# Enclosed indoor delivery robot

## Who needs it
Hospitals, hotels and offices send staff across the building with meals, medicines and parcels. They want a self-driving robot that carries these closed in, and hands them over at the door.

## Volume
- 200 a year

## Load
- Four levels, 10 kg each
- Each level takes a box of 330 × 300 × 80 mm
- Only the recipient can open it; staff can also do so with a flat battery
- 2 litres spilled inside must not reach the electrics

## Size and mass
- At most 620 mm long, 430 mm wide, 1,200 mm high
- Turns on the spot within a 750 mm circle
- At most 55 kg empty

## Driving
- At least 0.7 m/s on level floors
- Stops within 500 mm, fully laden
- Climbs, descends and holds on 1:12 ramps; holds without power
- Crosses 10 mm door sills at a crawl
- Can be pushed away by hand, with or without power
- 6 hours of laden driving per charge
- 37 V supply, 350 W peak

## People and surroundings
- Sees obstacles at shin height over at least 240°
- Notices stairs before it reaches them
- Emergency stop within reach of a standing adult, working without software
- Screen readable by a standing adult
- Indoors, 10 to 40 °C, dry floors

## Must fit
- Existing charging dock: two spring contacts, 99 and 117 mm above the floor, 42 V, 3 A
- The robot may arrive 35 mm off to either side
- The dock guides it in with a 38 kHz infrared beacon

**Design reasoning**

## What the route asks of the wheels
The payload is 4 × 10 = 40 kg. I allow 50 kg for the robot, so forces are worked at 90 kg. With 140 mm drive wheels:

- 1:12 ramp: 90 × 9.81 × 0.083 × 0.07 / 2 = 2.6 N m a wheel.
- Acceleration of 0.5 m/s²: 90 × 0.5 × 0.07 / 2 = 1.6 N m more.
- 0.8 m/s: 109 rpm.

## Where the driven wheels go

| Choice | Taken | Rejected, and why |
|---|---|---|
| Drive position | Two wheels at mid-length, four castors: circle 2 × √(180² + 270²) = 649 mm | Drive axle 200 mm further back: circle 2 × √(180² + 470²) = 1,007 mm |
| Suspension | Body stands on castors, drive wheels sprung | Six rigid wheels: at a ramp's foot the drive wheels hang 200 × 0.083 / 2 = 8 mm in the air |
| Rocker | Pivot ahead of the wheel | Pivot behind: driving forward would unload the tyre |
| Lidar | Slot across the base, open on three sides | Behind the front face: 180° at most |
| Cabinet | Tube frame with plastic skins | Folded shell: the 415 × 539 mm openings leave little wall to carry load |

## Keeping the tyres pressed down
Each rocker pivots 225 mm ahead of the wheel and 112 mm above the floor. Its spring, 3 mm wire at 5.3 N/mm, is compressed from 90 to 62 mm and gives 148 N. At the tyre that is 148 × 175 / 225 = 115 N; with wheel and rocker it is about 144 N, whatever the payload. Forward thrust adds 112 / 225, half of itself. The wheel rises 15 mm and drops 12 mm between rubber bumpers.

| Case, per wheel | Needed | Given |
|---|---|---|
| Ramp, steady | 2.6 N m | 4 N m rated |
| Ramp, accelerating | 4.2 N m | 10 N m peak |
| Holding on the ramp | 2.6 N m | 4 N m spring-applied brake |
| 10 mm sill, laden | about 135 N (estimate) | 10 / 0.07 = 143 N |

The sill needs a grip of 135 / (144 + 67) = 0.64. Braking takes load off the tyre: 57 / (144 − 28) = 0.5.

The hub motors are gearless, with a standing hollow axle that carries the lead. If a rocker bottoms, one wheel may carry half the robot: 441 N at 44 mm from the clamp is 19 N m. The flatted, bored axle section has about 350 mm³, so C45 sees 55 MPa. Castors carry (883 − 288) / 4 = 149 N each on average, and 298 N if an uneven floor leaves it on two, against a 40 kg rating, or 392 N.

## Seeing through the base
The slot is 42 mm high and 244 mm deep. No post crosses it: the cabinet stands on four pillars behind its back wall, and a sill of the frame holds up the deck's nose. From the lidar the wall's corners lie 42° behind square, which gives about 264°. Two front drop sensors look 30° down from 250 mm and meet the floor about 510 mm ahead of the castors' contact points, beyond the longest stop. A depth camera and two ultrasonic sensors cover the front. Two more ultrasonic sensors in the rear panel watch while it backs: it stops when either reads under 300 mm, unless the beacon is leading it into the dock.

## A cabinet that locks, and a pan for spills
Three lift-out shelves and a grating in a floor pan make the four levels. The pan is one seamless forming, bonded on the sills and sealed to the walls; rubber plugs close its six holes over the frame's screws. On a 1:12 ramp the liquid gathers at one end: a pan 25 mm deep would hold only 338 × 25² / (2 × 0.083) = 1.3 litres there, so it is 35 mm deep inside and holds 2.5. A box standing in it would leave (338 × 440 − 330 × 300) × 35 = 1.7 litres even on the level. A grating in two lift-out halves, level with the rim, therefore keeps the box out of the liquid; of its own 0.3 litre, less than 0.1 lies in the liquid on that ramp. The door and window openings start 5 mm above the rim, so that the seal keeps a wall behind it; the lowest box passes in through 92 mm. The door has a motor-driven latch; a pull ring behind the screwed left base panel frees it without power. A slotted stay ends the swing at 110°.

Plastic grows more than steel: 519 mm between the back skin's outer screws × 0.00007 more per K × 30 K = 1.1 mm. M4 screws in 7.5 mm holes allow that and the weldment's error.

## Pieces and how 200 a year shapes them

| Pieces | Material | Process and its demands |
|---|---|---|
| Base plate | S355, 3 mm | Laser-cut, tapped; clinch nuts replace loose ones |
| Base panels, brow, wheel boxes, brackets | DC01 | Laser, bend, powder; simple folds |
| Decks, shelves, grating, ledges, liners, screen bracket | 5052-H32 | Laser; bent or rolled except the upper deck |
| Hub, hub cover | 6061-T6 | Turned; bearing seats bored with the faces |
| Rocker, pivot block | 6061-T6 | Milled; pivot bores reamed |
| Longeron, axle cap, pillars | 6061-T6 | Sawn bar, drilled or turned |
| Axle, pivot pin | C45 | Turned; pin ground |
| Cabinet frame | S235, 20 mm tube | Sawn or bent, welded, then drilled in one jig |
| Side and back skins, door and window frames, pan | ABS | Vacuum-formed and routed; 3° draft or more |
| Hood | ABS, 3 mm | Cut flat, bent hot |
| Head housing | ABS | Injection-moulded; bosses, ribs and louvres along one pull |
| Charging bars | Brass C360 | Milled, nickel-plated |
| Panes, camera window | Acrylic | Laser-cut |

The head's mould is a large outlay at 200 a year. I accept it because one moulding carries the screen, camera, fan and antennas.

## Power, stopping and leads
The bought pack holds 37 V × 15 Ah = 555 Wh. Laden driving is estimated at 70 W. Both motors at their peak would draw 2 × 6 A × 37 V = 444 W, so the driver is set to 265 W for the pair. With 14 W to lift the brakes and 5 A × 12 V / 0.9 = 67 W for the electronics, the peak is 346 W. A sill taken at a crawl needs about 240 W of the 265 while the windings are cool, and more when they are warm. The 87 mm charging bars stay dead until the charge relay closes.

One contact of the stop button opens the motor relay's coil circuit; the other shuts the driver off. Either closes the brakes. The release button lifts them with power; without it, knobs in the lower nose do so through Bowden cables. Motor and brake leads flex in a loop between two clips, one on the rocker and one under the middle deck. The main loom rises behind the rear liner.

## Building and opening it
Wheel modules, castors and short pillars go on the base plate first. Longerons are clamped down on the springs, then come driver, middle deck, electronics, brow and upper deck. The welded frame follows with hood, head, liners, pan, side skins, grating, shelves, door and back skin. The battery goes in from below and comes out after four screws. The side panels rise onto pins and close last.

## Check against the brief

| Target | Verdict |
|---|---|
| Four levels, 10 kg | Met for the shelves: 49 × (186 − 75) / 181 = about 30 MPa with 10 kg spread by its box, where 5052-H32 yields at 160 MPa. Met for the grating: 98 × 208 / 8 / 171 = 15 MPa, even if one half carries it all. Ledges and pan to be tested |
| Box 330 × 300 × 80 mm | Met; tightest height is 92 mm, in the doorway under the lowest shelf, and 94 mm under the door stay |
| Length, width, height | Met: 554 mm with brake knobs pulled, 386, 1,080 |
| 750 mm circle | Met: 649 mm |
| 55 kg | 47 kg estimated; to be weighed |
| 0.7 m/s | Met by motor rating: 0.8 m/s |
| Stop in 500 mm | About 330 mm level and 430 mm down 1.5°, with 0.1 s delay and grip 0.5; steeper floors are taken at 0.4 m/s. To be tested |
| 1:12 ramp, holding | Met on torque, 2.6 of 4 N m, and on grip: facing downhill it needs 37 / (144 − 18) = 0.29 |
| 10 mm sill | To be tested, with warm windings too; little torque to spare, little power under the driver's limit, and it needs a grip of 0.64. At the 0.5 counted on for stopping, a tyre pushes only 0.5 × 144 / (1 − 0.5 × 0.5) = 96 N of the 135 N: a grippier tyre must make up the difference before release |
| Pushing by hand | The brakes can be lifted with or without power; the force to push 90 kg against the motors' drag is to be measured |
| 6 hours | 0.85 × 555 / 70 = 6.7 h; to be tested |
| 37 V, 350 W peak | 37 V met. Peak not shown: 265 + 14 + 67 = 346 W leaves 4 W for the driver's tolerance and an assumed efficiency of 0.9. The draw must be measured, and the driver's limit lowered if it passes 350 W |
| 240° view; stairs | View met: 264°. Stair sensing to be tested; the rear pair looks straight down, so it backs only at a crawl |
| Emergency stop | Met: on the roof, 961 + 27 = 988 mm up, about elbow height; hard-wired |
| Screen | Leans back 33° near 1 m height; to be tried with users |
| Access by recipient and staff | Staff: met by the pull ring. Recipient: latch and screen are there; recognising the person is software, to be tested |
| 2 litre spill | Volume met: 2.4 litres on a 1:12 ramp, with grating and box in place. The pan's seal and plugs, sloshing as the robot starts and brakes, and splashes from a shelf onto the latch, to be tested |
| 10 to 40 °C | Met for skin growth: 1.1 mm, where the holes leave 7.5 − 4 = 3.5 mm; bonded plastic pieces and electronics to be tested |
| Dock | Met on height: bars at 99 and 117 mm, beacon receivers below. Sideways their straight part reaches (87 − 12) / 2 = 37.5 mm for the 35 mm asked; the width of the dock's contacts has still to be measured, and the guidance tested. 42 V is the pack's full voltage |

Weak spots I can't accept: soft springs under a tall body mean that a side push of about 27 N at 900 mm starts an empty robot leaning. Empty, the rear castors lift at about 127 N of braking, close to the brakes' 114 N. Both are estimates to be tested. Before release the castors must stand further apart in a wider base, and ballast must lie low at its rear. Even at the 430 mm allowed, with castors 35 mm further out on each side and 3 kg added in all, the side push rises only to (50 × 9.81 − 288) × 0.175 / 0.9 = 39 N. A push test must show whether that is enough, and a start up a ramp whether the empty robot's front castors stay down. Beyond those 3 kg, the robot passes the 50 kg allowed above, and the sill gets harder.

The rear ultrasonic sensors are blind nearer than 250 mm, so whatever stands close behind as the robot starts to back, and the last stretch into the dock, go unseen. The rear needs short-range sensors for those 250 mm before release; they aren't in the model yet.

There is no collision bumper. It needs one before release, shaped to the wider base; its travel, and the force at which it stops the robot, have still to be worked out. The model still has the narrower base and castor spacing, and it lacks the ballast and the bumper.

design.py (build123d, millimetres) builds the pieces and their assembly, and ends with product, the parts list, where each made piece names the folder of its shop programs. Its other words: bodies: what moves as one, the first standing still; joins: how the copies of a body hold; joints: a tree, each at 0 in the pose drawn; stops: copies that meet at the end of a range; loops: pins that close a linkage; couples: gears, screws, belts and cables; followers: pushed along until they touch; rolls: how it runs on the floor; springs: their two ends; cables: drawn only; order: each copy with the way it comes from, and how far; show: about six seconds of the product at work; along: threaded on before the wire is fixed; carries: the load of its use; yearly: how many are made in a year; spec: the ratings, loads, sizes and flows of such a product; drives: what moves each axis; tools: tool points with their payload. Part 1 of 5:

FILE: design.py
"""Enclosed indoor delivery robot: a wheeled base with a lidar slot, a shelf cabinet with a side door, a screen head.

+y is forward (the lidar's end), the door is at -x, and the origin lies on the floor between the drive wheels.
"""
import math
from functools import cache

from build123d import *


# ---------------------------------------------------------------- envelope
HALF_W, HALF_L = 180, 270
SLOT_LOW, SLOT_HIGH, SLOT_Y = 174, 216, 26  # the lidar slot
NOSE_Y = 252  # front face below the slot
DECK_Z, ROOF_Z, ROOF_R = 300, 961, 170
SEAM, GAP = 0.5, 0.2  # between plastic skins, between metal panels
SIDES = (-1, 1)  # left, right

# ---------------------------------------------------------------- standard fasteners
CLEAR = {3: 3.4, 4: 4.5, 5: 5.5, 6: 6.6, 8: 9}  # ISO 273, medium
PITCH = {3: 0.5, 4: 0.7, 5: 0.8, 6: 1, 8: 1.25}
BUTTON_HEAD = {3: (5.7, 1.65), 4: (7.6, 2.2), 5: (9.5, 2.75), 6: (10.5, 3.3)}  # ISO 7380
SUNK_HEAD = 2.24  # ISO 10642, times the thread
KEY_AF = {3: 2, 4: 2.5, 5: 3, 6: 4}
CLINCH = {3: (4.2, 6.3, 1.5), 4: (5.4, 7.9, 2), 5: (6.4, 8.7, 2), 6: (8.7, 11, 4)}  # shank, body, height
CLINCH_SHANK = 0.9
INSERT_L, INSERT_HOLE, INSERT_DRILL = {3: 4, 4: 8}, {3: 4, 4: 5}, 12
SPACER_D, WASHER, LARGE_WASHER = 9, (4.3, 9, 0.8), (4.3, 12, 1)  # M4: nylon spacer; ISO 7089; ISO 7093
FRAME_WASHER = (6.4, 12, 1.6)  # M6, ISO 7089
NYLON_WASHER, SPRING_WASHER_T = (6.4, 12, 1.6), 0.5  # M6: bore, outside, thickness; DIN 137
RIVET_HOLE, RIVET_HEAD, RIVET_L, RIVET_THREAD = 6, 7, 8, 4.5  # blind rivet nut M4 with a small countersunk head, as set
LOW_HEAD, KEY_HOLE, WIDE_KEY_HOLE = (12, 1), 9, 13  # wide, ultra-low head M4; the ways in for an M4 button head, and for a head or washer of 12
PILOT_D, PILOT_L, PILOT_HOLE = 6, 8, 4  # swage-mount pilot pin, whose solid tail shuts its hole
CLIP, CLIP_BAND, CLIP_WALL = (18, 16, 23), 6, 1.5  # cable clip
P_CLIP_D, P_CLIP_W, P_CLIP_T, P_CLIP_HOLE, P_CLIP_REACH, P_CLIP_END = 8, 10, 1.2, 4.4, 12, 17  # screw and legs' end, from the cable's axis
P_CLIP_AXIS, P_CLIP_LEGS = P_CLIP_D / 2 + P_CLIP_T, 2 * P_CLIP_T + GAP  # heights above its base
STANDOFF_H, STANDOFF_AF, STANDOFF_D = 8, 5.5, 4.2
GROMMET_HOLE, GROMMET_BORE, GROMMET_D, GROMMET_LIP, GROMMET_T = 20, 15, 25, 2, 3
HOLE_PLUG_HOLE = 30  # hole in the panel
HOLE_PLUG_HEAD = 35  # head diameter
HOLE_PLUG_TALL = 1.5  # head height above the panel
HOLE_PLUG_CROWN = 0.3  # how much of that is domed
HOLE_PLUG_DEEP = 10.1  # depth behind the panel's front
HOLE_PLUG_PANEL_MIN = 0.8  # thinnest panel
HOLE_PLUG_PANEL_MAX = 3.2  # thickest panel
HOLE_PLUG_WALL = 1.35  # finger thickness
HOLE_PLUG_FINGERS = 6  # fingers

# ---------------------------------------------------------------- white shell
PANEL_T = 1.5
PLATE_Z, PLATE_T = 94, 3  # base plate
PLATE_TOP = PLATE_Z + PLATE_T
BASE_Z = PLATE_Z - PANEL_T
LIP_W, SIDE_LIP_W = 9, 7.5  # narrow part of a panel's flange; a side panel's lower one, beside the castors' plates
SIDE_TOP_W, SIDE_FOOT_W, REAR_FLANGE_W, FOOT_L = 38, 24, 21, 36
SIDE_TOP_X, SIDE_TOP_YS = 150, (-150, -20, 130)
SIDE_FOOT_X, SIDE_FOOT_YS = 165, (-137, 137)
REAR_SCREW_Y, REAR_TOP_XS, REAR_FOOT_XS = -257, (-70, 70), (-110, 110)
BROW_TOP_Y, BROW_TOP_XS, BROW_FOOT_Y, BROW_FOOT_XS = 252, (-70, 70), 13, (-140, 140)
TAB_W, TAB_Z = 124, 59
VENT_W, VENT_H, VENT_Z, VENT_T = 192, 71, 252.5, 1
VENT_SLOTS, VENT_PITCH, VENT_SLOT_W, VENT_SLOT_H, VENT_SLOT_Z = 21, 8, 4, 20, 234
VENT_SCREWS = [(x, VENT_Z + z) for x in (-90, 90) for z in (-29.5, 29.5)]
HATCH_W, HATCH_H = 168, 61
CUP_AT, CUP_D, CUP_THREAD, CUP_DEEP, CUP_FLOOR, CUP_RIM = (-79, 154), 55, 50, 15, 3, 1
CUP_MOUTH, CUP_THROAT, CUP_PITCH, CUP_RELIEF = 47, 38, 1.5, (47.8, 3)
SOCKET_AT, SOCKET_W, SOCKET_H, SOCKET_RIM, SOCKET_DEEP = (0, 167), 52, 35, 2.5, 24
JACK_AT, JACK_D, JACK_DEEP = (79, 158), 12, 14
RELEASE_AT, RELEASE_D, POWER_D, BUTTON_DEEP, BUTTON_TRAVEL = (111, 158), 19, 22, 30, 2
BAR_L, BAR_W, BAR_T, BAR_OUT, BAR_ZS, BAR_SCREW_X = 87, 12, 10, 3, (99, 117), 28
BAR_THREAD, BAR_DRILL, BAR_EDGE = 6, 7.5, 1
EYE_X, EYE_Z, EYE_D, EYE_L, EYE_LEAD_D, COLLAR = 15.5, 75, 19, 20, 13, 2.4
BLOCK_W, BLOCK_NECK, BLOCK_LOW, BLOCK_HIGH = 120, 100, 61, 129  # dock block
BLOCK_Y, BLOCK_NECK_Y, BLOCK_NOTCH_Y = -230, -252, -245
BLOCK_SCREWS = [(-45, -237), (45, -237)]
TAG_T, SLEEVE_D = 0.8, 6

# ---------------------------------------------------------------- drive wheels; z along the axle, outward from the tyre's middle
WHEEL_X, WHEEL_D, TYRE_W, TYRE_EDGE, TYRE_STRETCH = 138, 140, 40, 9, 4
AXLE_Z = WHEEL_D / 2
RIM_D, FLANGE_D, HUB_FACE, HUB_BOSS_D, HUB_END = 116, 122, 23, 44, 29
RING_D, RING_BORE, MAGNET_BORE, MAGNETS, STACK = 104, 98, 94, 30, 24
HUB_ROOM_D, HUB_FLOOR, HUB_RELIEF_D = 98, 18, 24
STATOR_D, TEETH, YOKE_D, YOKE_BORE, COIL_OVER = 93, 27, 56, 44, 4
SMALL_BEARING, LARGE_BEARING = (12, 28, 8, 17.1), (17, 35, 10, 22.8)  # 6001 and 6003: bore, outside, width, inner ring
SEAL = (17, 30, 7)
BEARING_PLAY, SEAT_TIGHT = 0.02, 0.02  # the inner rings slide on the standing axle; N7 in the turning hub
SHIM, END_PLAY = (12, 16, 0.5), 0.05  # picked to leave this play: the collar holds the wheel outward, shim and shoulder inward
COVER_T, COVER_SPIGOT, COVER_END, COVER_BOSS_END, COVER_PLAY = 4, 2, -32.5, -14, 0.04
COVER_SCREWS, COVER_PCD, COVER_THREAD, COVER_DRILL = 6, 110, 8, 10.5
ENCODER_D, ENCODER_FACE = 52, -14.6
HALL, HALL_STEP = (2.2, 1.5, 4), 3  # a sensor in every third slot: 40 degrees, 240 electrical
BRAKE_D, BRAKE_L, BRAKE_DISC, BRAKE_DISC_Z, BRAKE_AF, BRAKE_FLAT_L = 76, 17, (68, 2.4), -31, 40, 6.5
LEVER_R, LEVER_Z, LEVER_W, LEVER_T, LEVER_ROOT, LUG_X = 48, -34, 10, 3, 30, 26  # the brake's hand release and its cable's stops
KNOB_X, KNOB_Z, KNOB_D, KNOB_H, KNOB_STEM, KNOB_THREAD, KNOB_DEEP, KNOB_STROKE = 135, 130, 26, 17, 6, 12, 36, 10  # in the lower nose
AXLE_D, AXLE_AF, AXLE_BORE, AXLE_BORE_END, COLLAR_D = 16, 14, 8, -2, 21
STATOR_SEAT_D, STATOR_SEAT_L, STATOR_FLAT, STATOR_TIGHT = 16, 10, 7, 0.03
WINDOW_W, WINDOW_L, WINDOW_Z = 8, 13, -7  # the lead's way out of the axle
LEAD_IN = 0.5

# ---------------------------------------------------------------- castors
CASTOR_X, CASTOR_Y, CASTOR_D, CASTOR_W, CASTOR_TRAIL = 140, 200, 65, 24, 25  # castors and drive wheels end on one level
CASTOR_PLATE, CASTOR_HOLES, CASTOR_PLATE_T = (60, 74), (48, 60), 3
CROWN_D, CROWN_Z, CROWN_SKIRT, CASTOR_PIN = 62, -8, -36, 8
HORN_W, HORN_Z, HORN_TAIL, HORN_R = 36, -17, -48, 18  # the hood over the wheel, which the four screws pass

# ---------------------------------------------------------------- suspension
# The body stands on its four castors. Each drive wheel trails on a rocker, whose spring presses the tyre down with 115 N.
PIVOT_Y, PIVOT_Z, PIVOT_D, PIVOT_PLAY, ROCK = 225, 112, 12, 0.04, (-3.8, 3)  # degrees: the wheel rises 15 and drops 12
ROCKER_X, ROCKER_T, ROCKER_TOP, ROCKER_HEEL, ROCKER_TOE, ROCKER_EYE, ROCKER_R, ROCKER_EDGE = 81.5, 25, 134, 28, 84, 12.5, 12, 3
ROCKER_HORN, ROCKER_SADDLE, ROCKER_CREST, ROCKER_KNEE = (-4, ROCKER_TOP), (72, 88), (88, ROCKER_TOP), (102, 110)  # y, z of its corners
CLAMP_GAP, CAP_L, CAP_T, CAP_SCREW_Y, CAP_THREAD, CAP_DRILL, AXLE_SLOT, AXLE_GRIP = 0.5, 54, 10, 18, 17, 20, AXLE_D + 0.1, 20
ROCKER_LOW = AXLE_Z - AXLE_AF / 2 + CLAMP_GAP
BRAKE_Z = ROCKER_X + ROCKER_T / 2 - WHEEL_X
AXLE_END, AXLE_SHOULDER = BRAKE_Z - AXLE_GRIP, -34
SPRING_Y, SPRING_D, SPRING_WIRE, SPRING_COILS, SPRING_FREE = 50, 28, 3, 10, 90  # 5.3 N/mm; 148 N as fitted
SEAT_T, SEAT_H, SEAT_SPIGOT, SEAT_TIP, SEAT_THREAD, SEAT_DRILL = 3, 10, 21, 19, 12, 15  # spring seat
BUSH_D, BUSH_L, BUSH_FLANGE, BUSH_LIP, BUSH_TIGHT = 14, 12, 20, 1, 0.04
FORK_IN, FORK_OUT, FORK_L, FORK_GAP, FORK_ROOF, FORK_KEY = 52, 107, 36, ROCKER_T + 2 * BUSH_LIP + 0.2, 146, 2  # pivot block
FORK_FOOT_X, FORK_FOOT_YS, FORK_SCREW_YS, LOCK_SCREW_L = 60, (PIVOT_Y - 12, PIVOT_Y + 12), (PIVOT_Y - 10, PIVOT_Y + 10), 8
BUMPER_D, BUMPER_H, RISE_BUMPER, DROP_BUMPER = 20, 6, (86, -16), (ROCKER_X, 120)  # under the longeron; on the base plate
ROCKER_CLIP, DECK_CLIP, CLIP_THREAD = (-16, 115), (53, -97), 10  # where the wheel's leads are held: y, z on the rocker; x, y under the deck
RISER_Y, LOOP_Y, LOOP_Z = -46, 12, 149  # they rise behind the rocker, and flex in a loop between the two clips
BOX_IN, BOX_OUT, BOX_REAR, BOX_FRONT, BOX_Z, BOX_T, BOX_FLANGE, BOX_FLANGE_OUT = 46, 176, -86, 112, 32, 2, 22, 150
BOX_SCREWS = [(x, y) for x in (62, 138) for y in (BOX_REAR - 13, BOX_FRONT + 13)]
WELL_X0, WELL_X1, WELL_Y = 90, 166, 72  # the opening for tyre and brake in the box's floor
BAY_X, BAY_Y, BAY_HUB_X, BAY_HUB_Y = 164, 76, 169, 16  # the wheel's opening in the base plate
LEAD_BAY, ROCKER_BAY = (52, BAY_X, -64, 20), (64, 99, 0, 107)  # inner and outer edge, rear and front
BAYS = [LEAD_BAY, ROCKER_BAY, (ROCKER_BAY[0], BAY_X, 0, BAY_Y), (108, BAY_X, -BAY_Y, BAY_Y)]
EDGING_L, EDGING_DEEP, EDGING_WALL = 76, 3.2, 1.1  # on the edge that the leads pass

# ---------------------------------------------------------------- chassis
MID_T, MID_REAR, DECK_T = 3, -195, 3
MID_Z = SLOT_LOW - MID_T
DECK_TOP = DECK_Z + DECK_T
LONGERON_X, LONGERON_W, LONGERON_H, LONGERON_Y0, LONGERON_Y1, HEAD_SEAT_D, HEAD_SEAT = 88, 25, 15, -200, 245, 12, 4
LONGERON_Z = MID_Z - LONGERON_H
PILLAR_AF, TALL_AF, PILLAR_THREAD, PILLAR_DRILL = 14, 17, 14, 18
STUD_D, STUD_L, STUD_IN, STUD_THREAD, STUD_DRILL = 8, 30, 14, 17, 21
SHORT_YS, TALL_YS, MID_SCREW_YS = (-190, -125), (-175, 6), (90, 190)
SHORT_L, TALL_L = LONGERON_Z - PLATE_TOP, DECK_Z - SLOT_LOW
FORK_TOP = LONGERON_Z + FORK_KEY
SPRING_Z, SPRING_L = ROCKER_SADDLE[1] + SEAT_T, LONGERON_Z - ROCKER_SADDLE[1] - 2 * SEAT_T
BATTERY, BATTERY_Y, BATTERY_HATCH, BATTERY_PLUG = (84, 240, 66), 55, (89, 248), (-30, 56)  # thirty 21700 cells
TRAY_WALL, STRAP_W, STRAP_FOOT, STRAP_SCREW_X, FOAM_T, FOAM_SET = 20, 36, 24, 10, 3, 2  # the strap leaves 4 beside the battery's socket
STRAP_SCREW_Y = BATTERY[1] / 2 + 16
DRIVER, DRIVER_AT, DRIVER_HOLES = (150, 97, 31), (0, -156), (140, 70)
COMPUTER, COMPUTER_AT, COMPUTER_HOLES = (140, 80, 42), (0, -52), (130, 60)
IMU, IMU_AT, IMU_HOLES = (56, 36, 18), (135, -50), (46, 24)
EAR_T = 2
POWER_BOARD, POWER_AT, POWER_HOLES = (150, 90), (0, -145), (140, 80)
CONTROL_BOARD, CONTROL_AT, CONTROL_HOLES = (70, 150), (-137, -95), (60, 140)
BOARD_T, BOARD_HOLE = 1.6, 3.2
BOARD_Z = SLOT_LOW + STANDOFF_H
LIDAR_Y, LIDAR_W, LIDAR_H, LIDAR_FOOT, LIDAR_HOLES, LIDAR_PLUG_Y = 188, 77, 39, 18, (56, 56), 208
DROP_AT, DROP, DROP_PITCH = [(-85, -240), (85, -240)], (28, 13, 13), 37  # the rear pair looks straight down, for docking at a crawl
# The front pair looks ahead along the castors' tracks: it meets the floor 510 before them, and the longest stop takes 430.
LOOK_X, LOOK_Y, LOOK_Z, LOOK_TILT, LOOK_WINDOW, LOOK_BRACKET = 150, 254, 250, 30, (26, 16), (50, 16, 9)  # bracket: wide, foot, beyond the sensor
DEPTH, DEPTH_Z, DEPTH_PITCH, DEPTH_BRACKET = (90, 25, 25), 258, 45, (64, 18)  # depth camera: wide, high, deep; bracket: wide, foot
SONAR_X, SONAR_Z, SONAR_D, SONAR_L = 100, 258, 18, 24
REAR_SONAR_AT = (145, 196)
MID_GROMMET, DECK_GROMMETS, DOCK_GROMMET = (56, 3), [(125, -245), (-125, -245), (-138, 236)], (0, -217)
BRACKET_Y, BRACKET_W, BRACKET_LOW, BRACKET_FLANGE, BRACKET_SCREWS = -236, 180, 212, 24, [(-50, -221), (50, -221)]
FAN, FAN_T, FAN_BORE, FAN_HUB, FAN_PITCH, FAN_Z, FAN_BLADES = 60, 15, 57, 29, 50, 250, 7
SPEAKER, SPEAKER_CUT, SPEAKER_PITCH, SPEAKER_DEEP, SPEAKER_X, SPEAKER_Z = 40, 35, 32, 18, 61, 240

# ---------------------------------------------------------------- cabinet frame
# Its screw holes are drilled after welding, in one jig that stands on the sills.
TUBE, TUBE_WALL, CROSS_WALL, TUBE_R, SILL_HOLE = 20, 2, 1.5, 3, 8
FRAME_X, HOOD_T = 167, 3
FRAME_OUT = FRAME_X + TUBE / 2
REAR_POST_Y = -240
HOOP_Y, HOOP_Z, HOOP_R = HALF_L - HOOD_T - 1.5 * TUBE, ROOF_Z - HOOD_T - 1.5 * TUBE, 132
REAR_POST_L = HOOP_Z + TUBE / 2 - DECK_TOP
RAIL_L, SILL_L, BOW_L = HOOP_Y - REAR_POST_Y - TUBE, 2 * FRAME_X - TUBE, 2 * FRAME_X
SILL_YS = (*TALL_YS, 200)  # two sills stand right on the tall pillars, and the third holds up the deck's nose
HEAD_SCREW_X, HEAD_SCREW_YS = 86, (REAR_POST_Y, -95)
ROOF_BOW_YS, FRONT_BOW_ZS = (*HEAD_SCREW_YS, 70), (335, 530, 740)
SHELF_ZS, SHELF_T, SHELF_EDGE, SHELF_L, SHELF_PLAY = (470, 633, 796), 2, 12, 398, 1.5  # the shelves lift out through the doorway
SHELF_X, LEDGE_W, LEDGE_LEG, LEDGE_SCREW_DROP = 176, 42, 24, 14
LINER_T, LINER_LOW, LINER_SCREW_Z, LINER_KEY_HOLE, CEILING_Y, CEILING_SCREW_YS = 1, 326, 336, 14, 60, (20, 85)
LINER_Y, FRONT_LINER_Y = REAR_POST_Y + TUBE / 2, HOOP_Y - TUBE / 2
WALL_Y0, WALL_Y1 = LINER_Y + LINER_T, FRONT_LINER_Y - LINER_T  # the load space
# Its floor is a seamless pan, sealed to all four walls, which keeps 5 litres of a spill off the boards below.
PAN_SHEET, PAN_T, PAN_WALL, PAN_H, PAN_R, PAN_CORNER, PAN_HOLE = 4, 2.8, 3.3, 38, 8, 12, 10  # floor and wall as forming leaves them
BOND_LINE, PAN_GAP, BEAD_DEEP, BEAD_RISE = 0.1, 3, 5, 4  # on the sills; round the rim
GRATING_X, GRATING_L, GRATING_GAP, GRATING_NOTCH = 161, 212, 2, (60, 10)  # two halves, which the pan's walls keep in place
GRATING_SLOTS, GRATING_PITCH, GRATING_SLOT = 11, 27, (170, 6)
PAN_Y, PAN_Z, PAN_X, PAN_L = (WALL_Y0 + WALL_Y1) / 2, DECK_TOP + TUBE + BOND_LINE, FRAME_OUT - PAN_GAP, WALL_Y1 - WALL_Y0 - 2 * PAN_GAP
PAN = (-PAN_X, PAN_X, -PAN_L / 2, PAN_L / 2, *[PAN_CORNER] * 3)  # its rim

# ---------------------------------------------------------------- cabinet skins
FORM_SHEET, DRAFT, CUTTER_R = 3, 3, 4
SKIN_T, SKIN_LIP, SKIN_R, SKIN_FLUSH = 2.8, 19, 9, 6  # walls are those left by forming
SKIN_OUT, SKIN_HOLE, LOOSE_HOLE = FRAME_OUT + SKIN_T, 7.5, 5.5  # wide holes take up the weldment's error and the skin's expansion
SKIN_LOW = DECK_Z + SEAM
BACK_T, BACK_LIP, BACK_R = 2.5, 17, 7
SKIN_REAR = -HALF_L + BACK_LIP + SEAM
RECESS_Z, RECESS, RECESS_FLOOR, RECESS_DEEP, RECESS_R = 626, (316, 620), (124, 394), 28, 22
PAD_RISE, PAD_SLOPE = 3.5, 28
LIGHT_Z, LIGHT_L, LIGHT_W, LIGHT_OUT, LIGHT_FLANGE, LIGHT_FLANGE_T = 624, 344, 16, 1, 5, 2.5
LIGHT_Y = -HALF_L + RECESS_DEEP - PAD_RISE + BACK_T  # inside of the raised field
LED_BAR = (12, 330, 7)
BOSS_D, BOSS_ZS = 12, (376, 585, 895)
BOSS_L = REAR_POST_Y - TUBE / 2 + HALF_L - BACK_T - LARGE_WASHER[2]
SKIN_POST_ZS, SKIN_HOOP_ZS, SKIN_ROOF_YS = (350, 660, 912), (440, 600, 750), (-110, 60)
SKIN_SCREWS = [(REAR_POST_Y, z) for z in SKIN_POST_ZS] + [(HOOP_Y, z) for z in SKIN_HOOP_ZS] + [(y, HOOP_Z) for y in SKIN_ROOF_YS]
# D-shaped outlines on the side: rear, front, bottom, top, then the radii at front top, front bottom and rear
APERTURE = (-212, 203, 366, 905, 95, 20, 12)
DOOR = (-251, 256, 321, 940, 172, 85, 6)
PANE_WELL = (-207, 190, 392, 870, 100, 8, 8)
DOOR_T, DOOR_H, DOOR_DRAFT, DOOR_EDGE, BEVEL_W, BEVEL_H, WELL_DRAFT = 2.8, 11, 5, 3.5, 32, 7, 10
DOOR_GAP, STIFFENER_T, STIFFENER_INSET, STIFFENER_REAR, PANE_T, PANE_PLAY, LEDGE = 2, 3, 13, 4.5, 3, 2.5, 9
DOOR_X = SKIN_OUT + DOOR_GAP
GASKET_W, GASKET_T, GASKET_CLEAR = 5, 3, 2
WINDOW_FRONT_SCREWS = [(215, 430), (215, 740)]  # y, z
HINGE_X, HINGE_Y, HINGE_ZS, HINGE_L, HINGE_W, KNUCKLE_D, DOOR_SWING = -183.6, -254.8, (415, 845), 60, 28, 7, 110
HINGE_POST_PITCH, HINGE_DOOR_PITCH, HINGE_DOOR_Y, LEAF_T, HINGE_THREAD = 44, 18, -235, 2, 4.2
LATCH_Z, LATCH_Y, LATCH, LATCH_PITCH, BOLT, BOLT_OUT = 545, 199, (22, 47, 26), 38, (8, 10), 8
BOLT_X = -FRAME_X + TUBE / 2 + LATCH[0] / 2
KEEPER_Y, KEEPER_W, KEEPER_L, KEEPER_T, KEEPER_PLAY = 195, 26, 46, 2, 0.8
KEEPER_FOOT, KEEPER_SCREW_Y, KEEPER_PITCH, KEEPER_SET = (16, 60), 189, 46, 2  # its slots let it be set so far each way
PULL_AT, PULL_RING, PULL_WIRE = (-160, 150, 288), 20, 2  # behind the screwed left panel, this ring frees the door without power
EJECTOR_Z, EJECTOR_D, EJECTOR_L, EJECTOR_PIN, EJECTOR_STROKE = 500, 8, 30, 3.5, 8
STAY_Y, STAY_W, STAY_T, STAY_PIN, STAY_PIN_L, STAY_POST_Y = -150, 14, 2, 6, 2.4, -60
STAY_POST_D, STAY_POST_L, STAY_THREAD, STAY_DRILL, FRICTION_PIN_L = 14, 19.6, 8, 11, 6
STAY_BRACKET, STAY_EYE = (70, 26, 22), DOOR_X - FRAME_X
STAY_POST_Z = HOOP_Z - TUBE / 2 - STAY_POST_L
STAY_TOP = STAY_POST_Z - NYLON_WASHER[2]
STAY_Z = STAY_TOP + (STAY_PIN_L - STAY_T) / 2  # underside of the door's bracket
DOOR_SENSOR_AT, DOOR_SENSOR, DOOR_LEAD_Z = (214, 520), (20, 32, 8), 529
STOP_Y, STOP_D, STOP_HEAD, STOP_RISE, STOP_DEEP, STOP_TRAVEL = -35, 16, 30, 27, 28, 4
STOP_PLATE_W, STOP_PLATE_T, STOP_PLATE_HOLE = 90, 2, 28
HOOD_HOLE_AT = (0, -130)

# ---------------------------------------------------------------- head; z from the roof
HEAD_W, HEAD_H, HEAD_T, HEAD_R, HEAD_DRAFT = 194, 89, 3, 4.5, 1
HEAD_FOOT, HEAD_TOP = (-258, -78), (-200, -114)
SCREEN_WINDOW, SCREEN, SCREEN_T, SCREEN_UP = (155, 76), (161, 88), 5, 52
SCREEN_SCREWS, SCREEN_BOSS_Z = [(-66, -183), (66, -183)], 78
SCREEN_BRACKET_W, SCREEN_BRACKET_LOW, SCREEN_BRACKET_FLANGE, SCREEN_BRACKET_T = 150, -32, 22, 1.5
HEAD_BOARD, HEAD_BOARD_HOLES, HEAD_SINK = (110, 58), (100, 48), (36, 30, 15)
HEAD_FAN, HEAD_FAN_T, HEAD_FAN_BORE, HEAD_FAN_HUB, HEAD_FAN_PITCH, HEAD_FAN_Z = 40, 10, 38, 20, 32, 57  # it blows at the heat sink
LOUVRE_W, LOUVRE_PITCH, LOUVRES, LOUVRE_H, LOUVRE_XS = 3, 6, 6, 28, (-56, 0, 56)  # in the front slope: outlet, inlet, outlet
CAMERA_Y, CAMERA_POST_D, CAMERA_POST_H, CAMERA_FLARE = -158, 58, 30, 2
CAMERA_BORE, CAMERA_GLASS_D, CAMERA_GLASS_T, CAMERA_PCD, CAMERA_THREAD, CAMERA_DRILL = 32, 44, 2, 46, 8, 10.5
ANTENNA, ANTENNA_AT = (50, 16, 0.8), (-150, 62)
SCREEN_LEAN = math.atan2(HEAD_TOP[0] - HEAD_FOOT[0], HEAD_H)
SCREEN_PLANE = Plane((0, HEAD_FOOT[0] + SCREEN_UP * math.sin(SCREEN_LEAN), SCREEN_UP * math.cos(SCREEN_LEAN)),
                     (1, 0, 0), (0, -math.cos(SCREEN_LEAN), math.sin(SCREEN_LEAN)))
FRONT_LEAN = math.atan2(HEAD_FOOT[1] - HEAD_TOP[1], HEAD_H)
LOUVRE_Y = HEAD_FOOT[1] - HEAD_FAN_Z * math.tan(FRONT_LEAN)

# ---------------------------------------------------------------- sockets, from the middle of each unit
DRIVER_PLUGS, PLUG_H = {"left": (-52, 36), "right": (52, 36), "left brake": (-52, 22), "right brake": (52, 22), "power": (30, -24), "bus": (-45, -36)}, 10
COMPUTER_PLUG, COMPUTER_PLUG_Z = 12, 22
COMPUTER_PLUGS = {"lidar": (50, 36), "depth": (20, 36), "imu": (56, 8), "head": (56, -9), "power": (56, -26), "control": (-56, -26),
                  "left": (-40, -36), "right": (40, -36)}
HEAD_PLUGS, HEAD_PLUG_H = {"power": (47, 6), "data": (-47, 6), "camera": (0, 22), "fan": (15, 22), "left": (30, 22), "right": (-30, 22)}, 7
POWER_PLUGS = {"button": (-56, -35), "battery": (-30, -35), "socket": (-6, -35), "driver": (30, -35), "dock": (54, -35), "control": (-66, -5),
               "jack": (66, -20), "stop": (66, -5), "head": (66, 10), "computer": (66, 25)}
CONTROL_PLUGS = {name: (x, first + 15 * row) for x, first, column in (
    (-23, -55, ("drop rear left", "drop rear right", "eye left", "eye right", "driver", "release", "sonar right", "sonar left")),
    (-8, -55, ("sonar rear left",)), (8, -55, ("sonar rear right",)),
    (23, -52.5, ("power",)), (23, -33, ("fan", "light", "computer", "latch", "door", "drop front right", "drop front left")))
    for row, name in enumerate(column)}

ORIGIN = [(0, 0)]
ON_FLOOR = (Align.CENTER, Align.CENTER, Align.MIN)
HANGING = (Align.CENTER, Align.CENTER, Align.MAX)


# ================================================================ helpers
def grid(pitch, centre=(0, 0)):
    return [(centre[0] + i * pitch[0] / 2, centre[1] + j * pitch[1] / 2) for i in SIDES for j in SIDES]


def both(points):
    """The points on the left, then on the right."""
    return [(side * x, y) for side in SIDES for x, y in points]


def polar(d, count, start=0):
    return [(d / 2 * math.cos(a), d / 2 * math.sin(a)) for a in (math.radians(start + 360 * k / count) for k in range(count))]


def span(x0, x1, y0, y1, z0, z1, mode=Mode.ADD):
    """A block between its faces."""
    with Locations(((x0 + x1) / 2, (y0 + y1) / 2, (z0 + z1) / 2)):
        Box(abs(x1 - x0), abs(y1 - y0), abs(z1 - z0), mode=mode)


def pierce(points, d, plane=Plane.XY, depth=None):
    """Round holes at points of a plane: right through, or so deep below it."""
    with Locations(*[plane * Pos(*p) for p in points]):
        Cylinder(d / 2, depth or 4 * ROOF_Z, align=HANGING if depth else Align.CENTER, mode=Mode.SUBTRACT)


def blind_taps(points, d, thread, drill, plane):
    """Tapped blind holes below a plane, with the rest of the tap drill's hole and its point."""
    core = (d - PITCH[d]) / 2
    pierce(points, d, plane, thread)
    pierce(points, 2 * core, plane, drill)
    with Locations(*[plane * Pos(*p, -drill) * Rot(180, 0, 0) for p in points]):
        Cone(core, 0, core / math.tan(math.radians(59)), align=ON_FLOOR, mode=Mode.SUBTRACT)


def turned(*profile, mode=Mode.ADD):
    """Revolves (diameter, z) points about z."""
    with BuildSketch(Plane.XZ) as half:
        Polygon(*[(d / 2, z) for d, z in profile], align=None)
    revolve(half.sketch, Axis.Z, mode=mode)


def folded(points, t, r=None):
    """Section of a sheet with square bends: the points lie on one face, the metal to their left."""
    r = r or t
    ways = [(Vector(b) - Vector(a)).normalized() for a, b in zip(points, points[1:])]
    left = [Vector(-w.Y, w.X) * t for w in ways]
    shifts = [left[0], *(a + b for a, b in zip(left, left[1:])), left[-1]]
    near = [Vector(p) for p in points]
    far = [p + s for p, s in zip(near, shifts)]
    with BuildSketch() as section:
        Polygon(*near, *far[::-1], align=None)
        for a, b, p, q in zip(ways, ways[1:], near[1:], far[1:]):
            inside, outside = (q, p) if a.cross(b).Z > 0 else (p, q)
            fillet(section.vertices().sort_by_distance(outside)[0], r + t)
            fillet(section.vertices().sort_by_distance(inside)[0], r)
    return section.sketch


def fold_across(points, t, x0, x1, r=None):
    """A bent sheet whose section (y, z) runs from x0 to x1."""
    extrude(Plane.YZ.offset(x0) * folded(points, t, r), x1 - x0, dir=(1, 0, 0))


def fold_along(points, t, y0, y1):
    """A bent sheet whose section (x, z) runs from y0 to y1."""
    extrude(Plane.XZ.offset(-y0) * folded(points, t), y1 - y0, dir=(0, 1, 0))


def d_shape(sizes, grow=0):
    """An outline with a large and a small curve at its front, grown all round."""
    rear, front, low, high, r_high, r_low, r_rear = (v + grow * s for v, s in zip(sizes, (-1, 1, -1, 1, 1, 1, 1)))
    with BuildSketch() as shape:
        with Locations(((rear + front) / 2, (low + high) / 2)):
            Rectangle(front - rear, high - low)
        for corner, r in (((front, high), r_high), ((front, low), r_low), ((rear, low), r_rear), ((rear, high), r_rear)):
            fillet(shape.vertices().sort_by_distance(corner)[0], max(r, CUTTER_R))
    return shape.sketch


def drafted(sizes, level, z0, z1, angle, inward=0):
    """A body from z0 to z1 whose walls lean in by the angle; at the level they lie so far inside the outline."""
    grow = (level - z0) * math.tan(math.radians(angle)) - inward / math.cos(math.radians(angle))
    return Solid.extrude_taper(Pos(0, 0, z0) * d_shape(sizes, grow).face(), (0, 0, z1 - z0), angle)


def tube_section(wall):
    with BuildSketch() as section:
        RectangleRounded(TUBE, TUBE, TUBE_R)
        RectangleRounded(TUBE - 2 * wall, TUBE - 2 * wall, TUBE_R - wall, mode=Mode.SUBTRACT)
    return section.sketch


def wall_holes(holes, d, depth):
    """Holes into a tube: each a point on its face and the way that face looks."""
    for point, out in holes:
        pierce([(0, 0)], d, Plane(point, z_dir=out), depth)


def mirrored(piece):
    with BuildPart() as other:
        add(piece)
        mirror(about=Plane.YZ, mode=Mode.REPLACE)
    return other.part


# ================================================================ hole patterns that two pieces share
CASTORS = both([(CASTOR_X, CASTOR_Y), (CASTOR_X, -CASTOR_Y)])
CASTOR_SCREWS = [p for centre in CASTORS for p in grid(CASTOR_HOLES, centre)]
SHORT_PILLARS = both([(LONGERON_X, y) for y in SHORT_YS])
TALL_PILLARS = both([(LONGERON_X, y) for y in TALL_YS])
MID_SCREWS = both([(LONGERON_X, y) for y in MID_SCREW_YS])
FORK_FEET, FORK_TOPS = both([(FORK_FOOT_X, y) for y in FORK_FOOT_YS]), both([(LONGERON_X, y) for y in FORK_SCREW_YS])
SPRINGS, SEAT_HOLES = both([(ROCKER_X, SPRING_Y)]), both([(LONGERON_X - ROCKER_X, SPRING_Y)])  # a longeron serves either side
ROCKER_CLIP_SCREW, DECK_CLIP_SCREWS = (ROCKER_CLIP[0], ROCKER_CLIP[1] - P_CLIP_REACH), both([(DECK_CLIP[0] + P_CLIP_REACH, DECK_CLIP[1])])
KNOBS = both([(KNOB_X, KNOB_Z)])
STRAP_SCREWS = grid((2 * STRAP_SCREW_X, 2 * STRAP_SCREW_Y))
DROP_EARS = both([(DROP_PITCH / 2, 0)])
DROP_SCREWS = [(x + ear, y) for x, y in DROP_AT for ear, _ in DROP_EARS]
SIDE_FEET, REAR_FEET = both([(SIDE_FOOT_X, y) for y in SIDE_FOOT_YS]), [(x, REAR_SCREW_Y) for x in REAR_FOOT_XS]
SIDE_TOPS, REAR_TOPS = both([(SIDE_TOP_X, y) for y in SIDE_TOP_YS]), [(x, REAR_SCREW_Y) for x in REAR_TOP_XS]
BROW_TOPS, BROW_FEET = [(x, BROW_TOP_Y) for x in BROW_TOP_XS], [(x, BROW_FOOT_Y) for x in BROW_FOOT_XS]
BOARD_SCREWS = grid(POWER_HOLES, POWER_AT) + grid(CONTROL_HOLES, CONTROL_AT)
UNIT_SCREWS = grid(COMPUTER_HOLES, COMPUTER_AT) + grid(IMU_HOLES, IMU_AT)
SILL_BOLTS, NOSE_BOLTS = both([(LONGERON_X, y) for y in SILL_YS]), both([(LONGERON_X, SILL_YS[-1])])
HEAD_SCREWS = both([(HEAD_SCREW_X, y) for y in HEAD_SCREW_YS])
FAN_SCREWS = grid((FAN_PITCH, FAN_PITCH), (0, FAN_Z))
SPEAKER_SCREWS = [p for side in SIDES for p in grid((SPEAKER_PITCH, SPEAKER_PITCH), (side * SPEAKER_X, SPEAKER_Z))]
LEDGE_SCREW_ZS = [z - LEDGE_SCREW_DROP for z in SHELF_ZS]
WALL_SCREW_ZS = [LINER_SCREW_Z, *LEDGE_SCREW_ZS]
PAN_HOLES = [(x, y - PAN_Y) for x, y in SILL_BOLTS]
HINGE_POST_ZS = [z + side * HINGE_POST_PITCH / 2 for z in HINGE_ZS for side in SIDES]
HINGE_DOOR_ZS = [z + side * HINGE_DOOR_PITCH / 2 for z in HINGE_ZS for side in SIDES]
WINDOW_REAR_SCREWS = [(REAR_POST_Y, HINGE_POST_ZS[0]), (REAR_POST_Y, HINGE_POST_ZS[-1])]
WINDOW_SCREWS = WINDOW_FRONT_SCREWS + WINDOW_REAR_SCREWS
LATCH_SCREW_ZS = [LATCH_Z + side * LATCH_PITCH / 2 for side in SIDES]
KEEPER_SCREWS = [(KEEPER_SCREW_Y, LATCH_Z + side * KEEPER_PITCH / 2) for side in SIDES]
TRAY_SCREWS = [(x, y + BATTERY_Y) for x, y in STRAP_SCREWS]
PLATE_NUTS, DRIVER_SCREWS = SIDE_FEET + REAR_FEET + TRAY_SCREWS, grid(DRIVER_HOLES, DRIVER_AT)


# ================================================================ chassis
def make_base_plate():
    edge_x, rear, front = HALF_W - 2 * PANEL_T - SEAM, -HALF_L + 2 * PANEL_T + SEAM, NOSE_Y - MID_T - SEAM
    with BuildPart() as plate:
        with BuildSketch() as flat:
            with Locations((0, (rear + front) / 2)):
                Rectangle(2 * edge_x, front - rear)
            for x0, x1, y0, y1 in BAYS:
                with Locations(*both([((x0 + x1) / 2, (y0 + y1) / 2)])):
                    Rectangle(x1 - x0, y1 - y0, mode=Mode.SUBTRACT)
            for side in SIDES:  # room for the hub's boss at the top of its travel
                Polygon(*[(side * x, y) for x, y in ((BAY_X, -3 * BAY_HUB_Y), (BAY_HUB_X, -BAY_HUB_Y), (BAY_HUB_X, BAY_HUB_Y), (BAY_X, 3 * BAY_HUB_Y))][::side],
                        align=None, mode=Mode.SUBTRACT)
            with Locations((0, -HALF_L)):  # the dock block passes here
                Rectangle(BLOCK_NECK + 2, 2 * (HALF_L + BLOCK_NOTCH_Y), mode=Mode.SUBTRACT)
            with Locations((0, BATTERY_Y)):  # the battery drops out through here
                Rectangle(*BATTERY_HATCH, mode=Mode.SUBTRACT)
            fillet(flat.vertices(), PLATE_T)
            with Locations(*DROP_AT):
                SlotOverall(DROP[0] - 4, DROP[1] - 4, mode=Mode.SUBTRACT)
        extrude(amount=PLATE_T)
        pierce(CASTOR_SCREWS, CLINCH[6][0])
        pierce(both(BOX_SCREWS), CLINCH[5][0])
        pierce(SHORT_PILLARS + FORK_FEET, CLEAR[6])
        pierce(BLOCK_SCREWS, CLEAR[4])
        pierce([DOCK_GROMMET], GROMMET_HOLE)
        pierce(PLATE_NUTS + DRIVER_SCREWS, CLINCH[4][0])
        pierce(DROP_SCREWS, 3)
    return plate.part


@cache
def make_right_wheel_box():
    """z = 0 under its floor."""
    flange, corner = PLATE_Z - BOX_Z - BOX_T, 2 * BOX_T + SEAM
    wall = PLATE_Z - BOX_Z - SEAM
    with BuildPart() as box:
        fold_along([(BOX_IN, wall), (BOX_IN, 0), (BOX_OUT, 0), (BOX_OUT, wall)], BOX_T, BOX_REAR + corner, BOX_FRONT - corner)
        fold_across([(BOX_REAR, flange / 2), (BOX_REAR, 0), (BOX_FRONT, 0), (BOX_FRONT, flange / 2)], BOX_T, BOX_IN + corner, BOX_OUT - corner)
        for points in ([(BOX_REAR - BOX_FLANGE, flange), (BOX_REAR, flange), (BOX_REAR, flange / 2)],
                       [(BOX_FRONT, flange / 2), (BOX_FRONT, flange), (BOX_FRONT + BOX_FLANGE, flange)]):
            fold_across(points, BOX_T, BOX_IN + corner, BOX_FLANGE_OUT)
        for y, way in ((BOX_REAR, 1), (BOX_FRONT, -1)):  # the side walls run on over the end walls' edges and close the corners
            for x in (BOX_IN, BOX_OUT - BOX_T):
                span(x, x + BOX_T, y, y + way * corner, corner, wall)
            span(BOX_IN + BOX_T + GAP, BOX_OUT - BOX_T - GAP, y, y + way * BOX_T, corner, flange - BOX_T - SEAM)
            span(BOX_FLANGE_OUT + BOX_T, BOX_OUT - BOX_T - GAP, y, y + way * BOX_T, corner, wall)
        with BuildSketch():
            with Locations(((WELL_X0 + WELL_X1) / 2, 0)):
                RectangleRounded(WELL_X1 - WELL_X0, 2 * WELL_Y, 6)
        extrude(amount=BOX_T, mode=Mode.SUBTRACT)
        pierce(BOX_SCREWS, CLEAR[5])
    return box.part


def make_left_wheel_box():
    return mirrored(make_right_wheel_box())


def hexagon_bar(af, length):
    with BuildSketch() as section:
        RegularPolygon(af / 2, 6, major_radius=False)
    extrude(section.sketch, length)


@cache
def make_short_pillar():
    with BuildPart() as pillar:
        hexagon_bar(PILLAR_AF, SHORT_L)
        for end in (Plane.XY.offset(SHORT_L), -Plane.XY):
            blind_taps([(0, 0)], 6, PILLAR_THREAD, PILLAR_DRILL, end)
    return pillar.part


@cache
def make_tall_pillar():
    with BuildPart() as pillar:
        hexagon_bar(TALL_AF, TALL_L)
        blind_taps(ORIGIN, STUD_D, STUD_THREAD, STUD_DRILL, -Plane.XY)
        blind_taps(ORIGIN, 6, PILLAR_THREAD, PILLAR_DRILL, Plane.XY.offset(TALL_L))
    return pillar.part


@cache
def make_longeron():
    seats = [(0, y) for y in (*SHORT_YS, *FORK_SCREW_YS)]
    with BuildPart() as bar:
        span(-LONGERON_W / 2, LONGERON_W / 2, LONGERON_Y0, LONGERON_Y1, 0, LONGERON_H)
        pierce(seats, CLEAR[6])
        pierce(seats, HEAD_SEAT_D, Plane.XY.offset(LONGERON_H), HEAD_SEAT)
        pierce([(0, y) for y in TALL_YS], STUD_D)
        pierce([(0, y) for y in MID_SCREW_YS], 3)
        pierce(SEAT_HOLES, 5)
    return bar.part


def make_middle_deck():
    """The slot's floor, folded down into the lower nose; z = 0 on its underside."""
    half = HALF_W - PANEL_T - GAP
    with BuildPart() as deck:
        fold_across([(NOSE_Y, BASE_Z - MID_Z), (NOSE_Y, MID_T), (MID_REAR, MID_T)], MID_T, -half, half)
        pierce(TALL_PILLARS, CLEAR[STUD_D])
        pierce(grid(LIDAR_HOLES, (0, LIDAR_Y)) + BOARD_SCREWS, CLEAR[3])
        pierce([MID_GROMMET, (0, LIDAR_PLUG_Y)], GROMMET_HOLE)
        pierce(BROW_FEET + DECK_CLIP_SCREWS, CLINCH[4][0])
        pierce([(x, z - MID_Z) for x, z in KNOBS], KNOB_THREAD + GAP, Plane.XZ)
        pierce(UNIT_SCREWS, 3)
        with Locations(*[(x, y, MID_T) for x, y in MID_SCREWS]):
            CounterSinkHole(CLEAR[3] / 2, 3 * SUNK_HEAD / 2, counter_sink_angle=90)
    return deck.part


def make_upper_deck():
    with BuildPart() as deck:
        with BuildSketch():
            RectangleRounded(2 * (FRAME_OUT - 1), 2 * (HALF_L - HOOD_T - 1.5), SKIN_R)
        extrude(amount=DECK_T)
        pierce(TALL_PILLARS, CLEAR[6])
        pierce(SIDE_TOPS, PILOT_HOLE)
        pierce(NOSE_BOLTS, CLINCH[6][0])
        pierce(REAR_TOPS + BROW_TOPS + BRACKET_SCREWS, CLEAR[4])
        pierce(DECK_GROMMETS, GROMMET_HOLE)
    return deck.part


def make_battery_tray():
    half, long = BATTERY[0] / 2 + PANEL_T + GAP, BATTERY[1] / 2
    with BuildPart() as tray:
        fold_along([(-half, TRAY_WALL), (-half, 0), (half, 0), (half, TRAY_WALL)], PANEL_T, -long, long)
        with BuildSketch():
            RectangleRounded(STRAP_W, 2 * (long + PANEL_T + STRAP_FOOT), 3)
        extrude(amount=PANEL_T)
        pierce(STRAP_SCREWS, CLEAR[4])
    return tray.part


def make_battery_strap():
    long, high = BATTERY[1] / 2 + SEAM, BATTERY[2] + FOAM_SET
    end = BATTERY[1] / 2 + PANEL_T + STRAP_FOOT
    with BuildPart() as strap:
        fold_across([(-end, 0), (-long, 0), (-long, high), (long, high), (long, 0), (end, 0)], PANEL_T, -STRAP_W / 2, STRAP_W / 2)
        pierce(STRAP_SCREWS, CLEAR[4])
    return strap.part


def make_fan_bracket():
    """y = 0 on the face that carries fan and loudspeakers."""
    with BuildPart() as bracket:
        fold_across([(BRACKET_FLANGE, DECK_Z), (0, DECK_Z), (0, BRACKET_LOW)], PANEL_T, -BRACKET_W / 2, BRACKET_W / 2)
        pierce([(0, FAN_Z)], FAN_BORE, Plane.XZ)
        pierce(both([(SPEAKER_X, SPEAKER_Z)]), SPEAKER_CUT, Plane.XZ)
        pierce(FAN_SCREWS + SPEAKER_SCREWS, CLINCH[3][0], Plane.XZ)
        pierce([(x, y - BRACKET_Y) for x, y in BRACKET_SCREWS], CLINCH[4][0])
    return bracket.part


def circuit_board(size, holes):
    with BuildPart() as board:
        with BuildSketch():
            Rectangle(*size)
        extrude(amount=BOARD_T)
        pierce(grid(holes), BOARD_HOLE)
    return board.part


def make_power_board():
    return circuit_board(POWER_BOARD, POWER_HOLES)


def make_control_board():
    return circuit_board(CONTROL_BOARD, CONTROL_HOLES)


# ================================================================ drive wheels and suspension
@cache
def make_hub():
    seat, width = SMALL_BEARING[1] - SEAT_TIGHT, SMALL_BEARING[2]
    half, c = TYRE_W / 2, LEAD_IN
    with BuildPart() as hub:
        turned((0, HUB_END), (HUB_BOSS_D - 8, HUB_END), (HUB_BOSS_D + 4, HUB_FACE), (FLANGE_D - 2 * c, HUB_FACE), (FLANGE_D, HUB_FACE - c),
               (FLANGE_D, half), (RIM_D, half), (RIM_D, -half + c), (RIM_D - 2 * c, -half), (RING_D + 2 * c, -half), (RING_D, -half + c),
               (RING_D, STACK / 2), (HUB_ROOM_D, STACK / 2), (HUB_ROOM_D, HUB_FLOOR), (seat + 2 * c, HUB_FLOOR), (seat, HUB_FLOOR + c),
               (seat, HUB_FLOOR + width), (HUB_RELIEF_D, HUB_FLOOR + width), (HUB_RELIEF_D, HUB_FLOOR + width + 1), (0, HUB_FLOOR + width + 1))
        blind_taps(polar(COVER_PCD, COVER_SCREWS), 3, COVER_THREAD, COVER_DRILL, -Plane.XY.offset(-half))
    return hub.part

@cache
def make_hub_cover():
    seat, width = LARGE_BEARING[1] - SEAT_TIGHT, LARGE_BEARING[2]
    face, c, spigot = -TYRE_W / 2, LEAD_IN, RING_D - COVER_PLAY
    with BuildPart() as cover:
        turned((SEAL[1] + 2 * c, COVER_END), (HUB_BOSS_D - 2 * c, COVER_END), (HUB_BOSS_D, COVER_END + c), (HUB_BOSS_D, face - COVER_T),
               (FLANGE_D - 2 * c, face - COVER_T), (FLANGE_D, face - COVER_T + c), (FLANGE_D, face), (spigot, face), (spigot, face + COVER_SPIGOT - c),
               (spigot - 2 * c, face + COVER_SPIGOT), (HUB_BOSS_D, face + COVER_SPIGOT), (HUB_BOSS_D, COVER_BOSS_END - c),
               (HUB_BOSS_D - 2 * c, COVER_BOSS_END), (seat + 2 * c, COVER_BOSS_END), (seat, COVER_BOSS_END - c), (seat, COVER_BOSS_END - width),
               (SEAL[1], COVER_BOSS_END - width), (SEAL[1], COVER_END + c))
        pierce(polar(COVER_PCD, COVER_SCREWS), CLEAR[3])
        for side in SIDES:  # flats that turn the brake's disc
            span(-HUB_BOSS_D, HUB_BOSS_D, side * BRAKE_AF / 2, side * HUB_BOSS_D, COVER_END, COVER_END + BRAKE_FLAT_L, Mode.SUBTRACT)
    return cover.part


SHIM_Z = HUB_FLOOR - END_PLAY - SHIM[2]
AXLE_STEPS = [(AXLE_D, AXLE_END), (LARGE_BEARING[0] - BEARING_PLAY, AXLE_SHOULDER), (COLLAR_D, COVER_BOSS_END)]  # diameter, where it starts
AXLE_TIP_STEPS = [(SMALL_BEARING[0] - BEARING_PLAY, HUB_FLOOR + SMALL_BEARING[2]), (STATOR_SEAT_D + STATOR_TIGHT, SHIM_Z), (COLLAR_D, 0)]


def stepped(steps, way):
    """(diameter, z) points of shaft steps from their free end, each with a lead-in."""
    points = []
    for (d, z), last in zip(steps, [None, *steps]):
        rise = (d - last[0]) / 2 if last else d
        c = rise if rise < 2 * LEAD_IN else LEAD_IN
        if last and c < rise:
            points.append((last[0], z))
        points += [(d - 2 * c, z), (d, z + way * c)]
    return points


@cache
def make_axle():
    with BuildPart() as axle:
        turned((0, AXLE_END), *stepped(AXLE_STEPS, 1), *stepped(AXLE_TIP_STEPS, -1)[::-1], (0, AXLE_TIP_STEPS[0][1]))
        turned((0, AXLE_END), (AXLE_BORE, AXLE_END), (AXLE_BORE, AXLE_BORE_END), (0, AXLE_BORE_END + 0.3 * AXLE_BORE), mode=Mode.SUBTRACT)
        for side in SIDES:  # flats for the clamp and the brake
            span(-AXLE_D, AXLE_D, side * AXLE_AF / 2, side * AXLE_D, AXLE_END, AXLE_SHOULDER, Mode.SUBTRACT)
        span(-AXLE_D, AXLE_D, STATOR_FLAT, AXLE_D, 0, HUB_FLOOR, Mode.SUBTRACT)  # flat that takes the stator's torque
        with BuildSketch(Plane.XZ):
            with Locations((0, WINDOW_Z)):
                SlotOverall(WINDOW_L, WINDOW_W, rotation=90)
        extrude(amount=-COLLAR_D, mode=Mode.SUBTRACT)
    return axle.part


def rocker_outline():
    """x and y are the product's y and z."""
    nose, hollows = PIVOT_Y + ROCKER_EYE, [ROCKER_KNEE, ROCKER_SADDLE, (ROCKER_HORN[0], ROCKER_SADDLE[1])]
    with BuildSketch() as outline:
        Polygon((-ROCKER_HEEL, ROCKER_LOW), (ROCKER_TOE, ROCKER_LOW), ROCKER_KNEE, (nose, PIVOT_Z - ROCKER_EYE), (nose, PIVOT_Z + ROCKER_EYE),
                ROCKER_CREST, *hollows[1:], ROCKER_HORN, (-ROCKER_HEEL, ROCKER_TOP), align=None)
        inside = [outline.vertices().sort_by_distance(corner)[0] for corner in hollows]
        fillet([v for v in outline.vertices() if v not in inside], ROCKER_EDGE)
        fillet([outline.vertices().sort_by_distance(corner)[0] for corner in hollows], ROCKER_R)
    return outline.sketch


@cache
def make_rocker():
    """x = 0 in its middle; the axle lies in the slot under its heel, the spring stands in its saddle, and its horn meets the bumper."""
    faces = [Plane((side * ROCKER_T / 2, 0, 0), (0, side, 0), (side, 0, 0)) for side in SIDES]
    with BuildPart() as rocker:
        extrude(Plane.YZ * rocker_outline(), ROCKER_T / 2, both=True)
        pierce([ROCKER_CLIP_SCREW], 4 - PITCH[4], Plane.YZ)
        for side, face in zip(SIDES, faces):  # it serves either side
            with Locations(face * Pos(side * PIVOT_Y, PIVOT_Z)):
                CounterSinkHole(BUSH_D / 2, BUSH_D / 2 + BUSH_LIP, ROCKER_T, 90)
            pierce([(side * ROCKER_CLIP_SCREW[0], ROCKER_CLIP_SCREW[1])], 4, face, CLIP_THREAD)
        span(-ROCKER_T, ROCKER_T, -AXLE_SLOT / 2, AXLE_SLOT / 2, 0, AXLE_Z + AXLE_AF / 2, Mode.SUBTRACT)
        blind_taps([(0, side * CAP_SCREW_Y) for side in SIDES], 6, CAP_THREAD, CAP_DRILL, Plane((0, 0, ROCKER_LOW), (1, 0, 0), (0, 0, -1)))
        blind_taps([(0, SPRING_Y)], 5, SEAT_THREAD, SEAT_DRILL, Plane.XY.offset(ROCKER_SADDLE[1]))
    return rocker.part


@cache
def make_spring():
    return make_ring(SPRING_D - 2 * SPRING_WIRE, SPRING_D, 0, SPRING_L)


@cache
def make_spring_seat():
    """One is screwed to the rocker and one under the longeron; its spigot tapers, as the spring leans with the rocker."""
    with BuildPart() as seat:
        turned((CLEAR[5], 0), (SPRING_D, 0), (SPRING_D, SEAT_T), (SEAT_SPIGOT, SEAT_T), (SEAT_TIP, SEAT_H), (CLEAR[5], SEAT_H))
    return seat.part


@cache
def make_axle_cap():
    with BuildPart() as cap:
        Box(ROCKER_T, CAP_L, CAP_T, align=ON_FLOOR)
        pierce([(0, side * CAP_SCREW_Y) for side in SIDES], CLEAR[6])
    return cap.part


@cache
def make_pivot_block():
    """A fork that stands on the base plate and is keyed to the longeron; y = 0 on the pin."""
    half, under = FORK_L / 2, Plane((0, 0, PLATE_TOP), (1, 0, 0), (0, 0, -1))
    with BuildPart() as block:
        span(FORK_IN, FORK_OUT, -half, half, PLATE_TOP, FORK_TOP)
        span(ROCKER_X - FORK_GAP / 2, ROCKER_X + FORK_GAP / 2, -half, half, PLATE_TOP, FORK_ROOF, Mode.SUBTRACT)
        span(LONGERON_X - (LONGERON_W + GAP) / 2, LONGERON_X + (LONGERON_W + GAP) / 2, -half, half, LONGERON_Z, FORK_TOP, Mode.SUBTRACT)
        with Locations(Plane((FORK_IN, 0, PIVOT_Z), z_dir=(-1, 0, 0))):
            CounterSinkHole(PIVOT_D / 2, PIVOT_D / 2 + LEAD_IN, FORK_OUT, 90)
        pierce([(LONGERON_X, y - PIVOT_Y) for y in FORK_SCREW_YS], 6)
        pierce([(FORK_FOOT_X, 0)], 5, under, PIVOT_Z - PLATE_TOP)  # for the set screw on the pin
        blind_taps([(FORK_FOOT_X, y - PIVOT_Y) for y in FORK_FOOT_YS], 6, PILLAR_THREAD, PILLAR_DRILL, under)
    return block.part


@cache
def make_pivot_pin():
    with BuildPart() as pin:
        Cylinder((PIVOT_D - PIVOT_PLAY) / 2, FORK_OUT - FORK_IN, align=ON_FLOOR)
        chamfer(pin.edges().filter_by(GeomType.CIRCLE), LEAD_IN)
    return pin.part


# ================================================================ white shell
BEND = 2 * PANEL_T  # outside radius of its bends
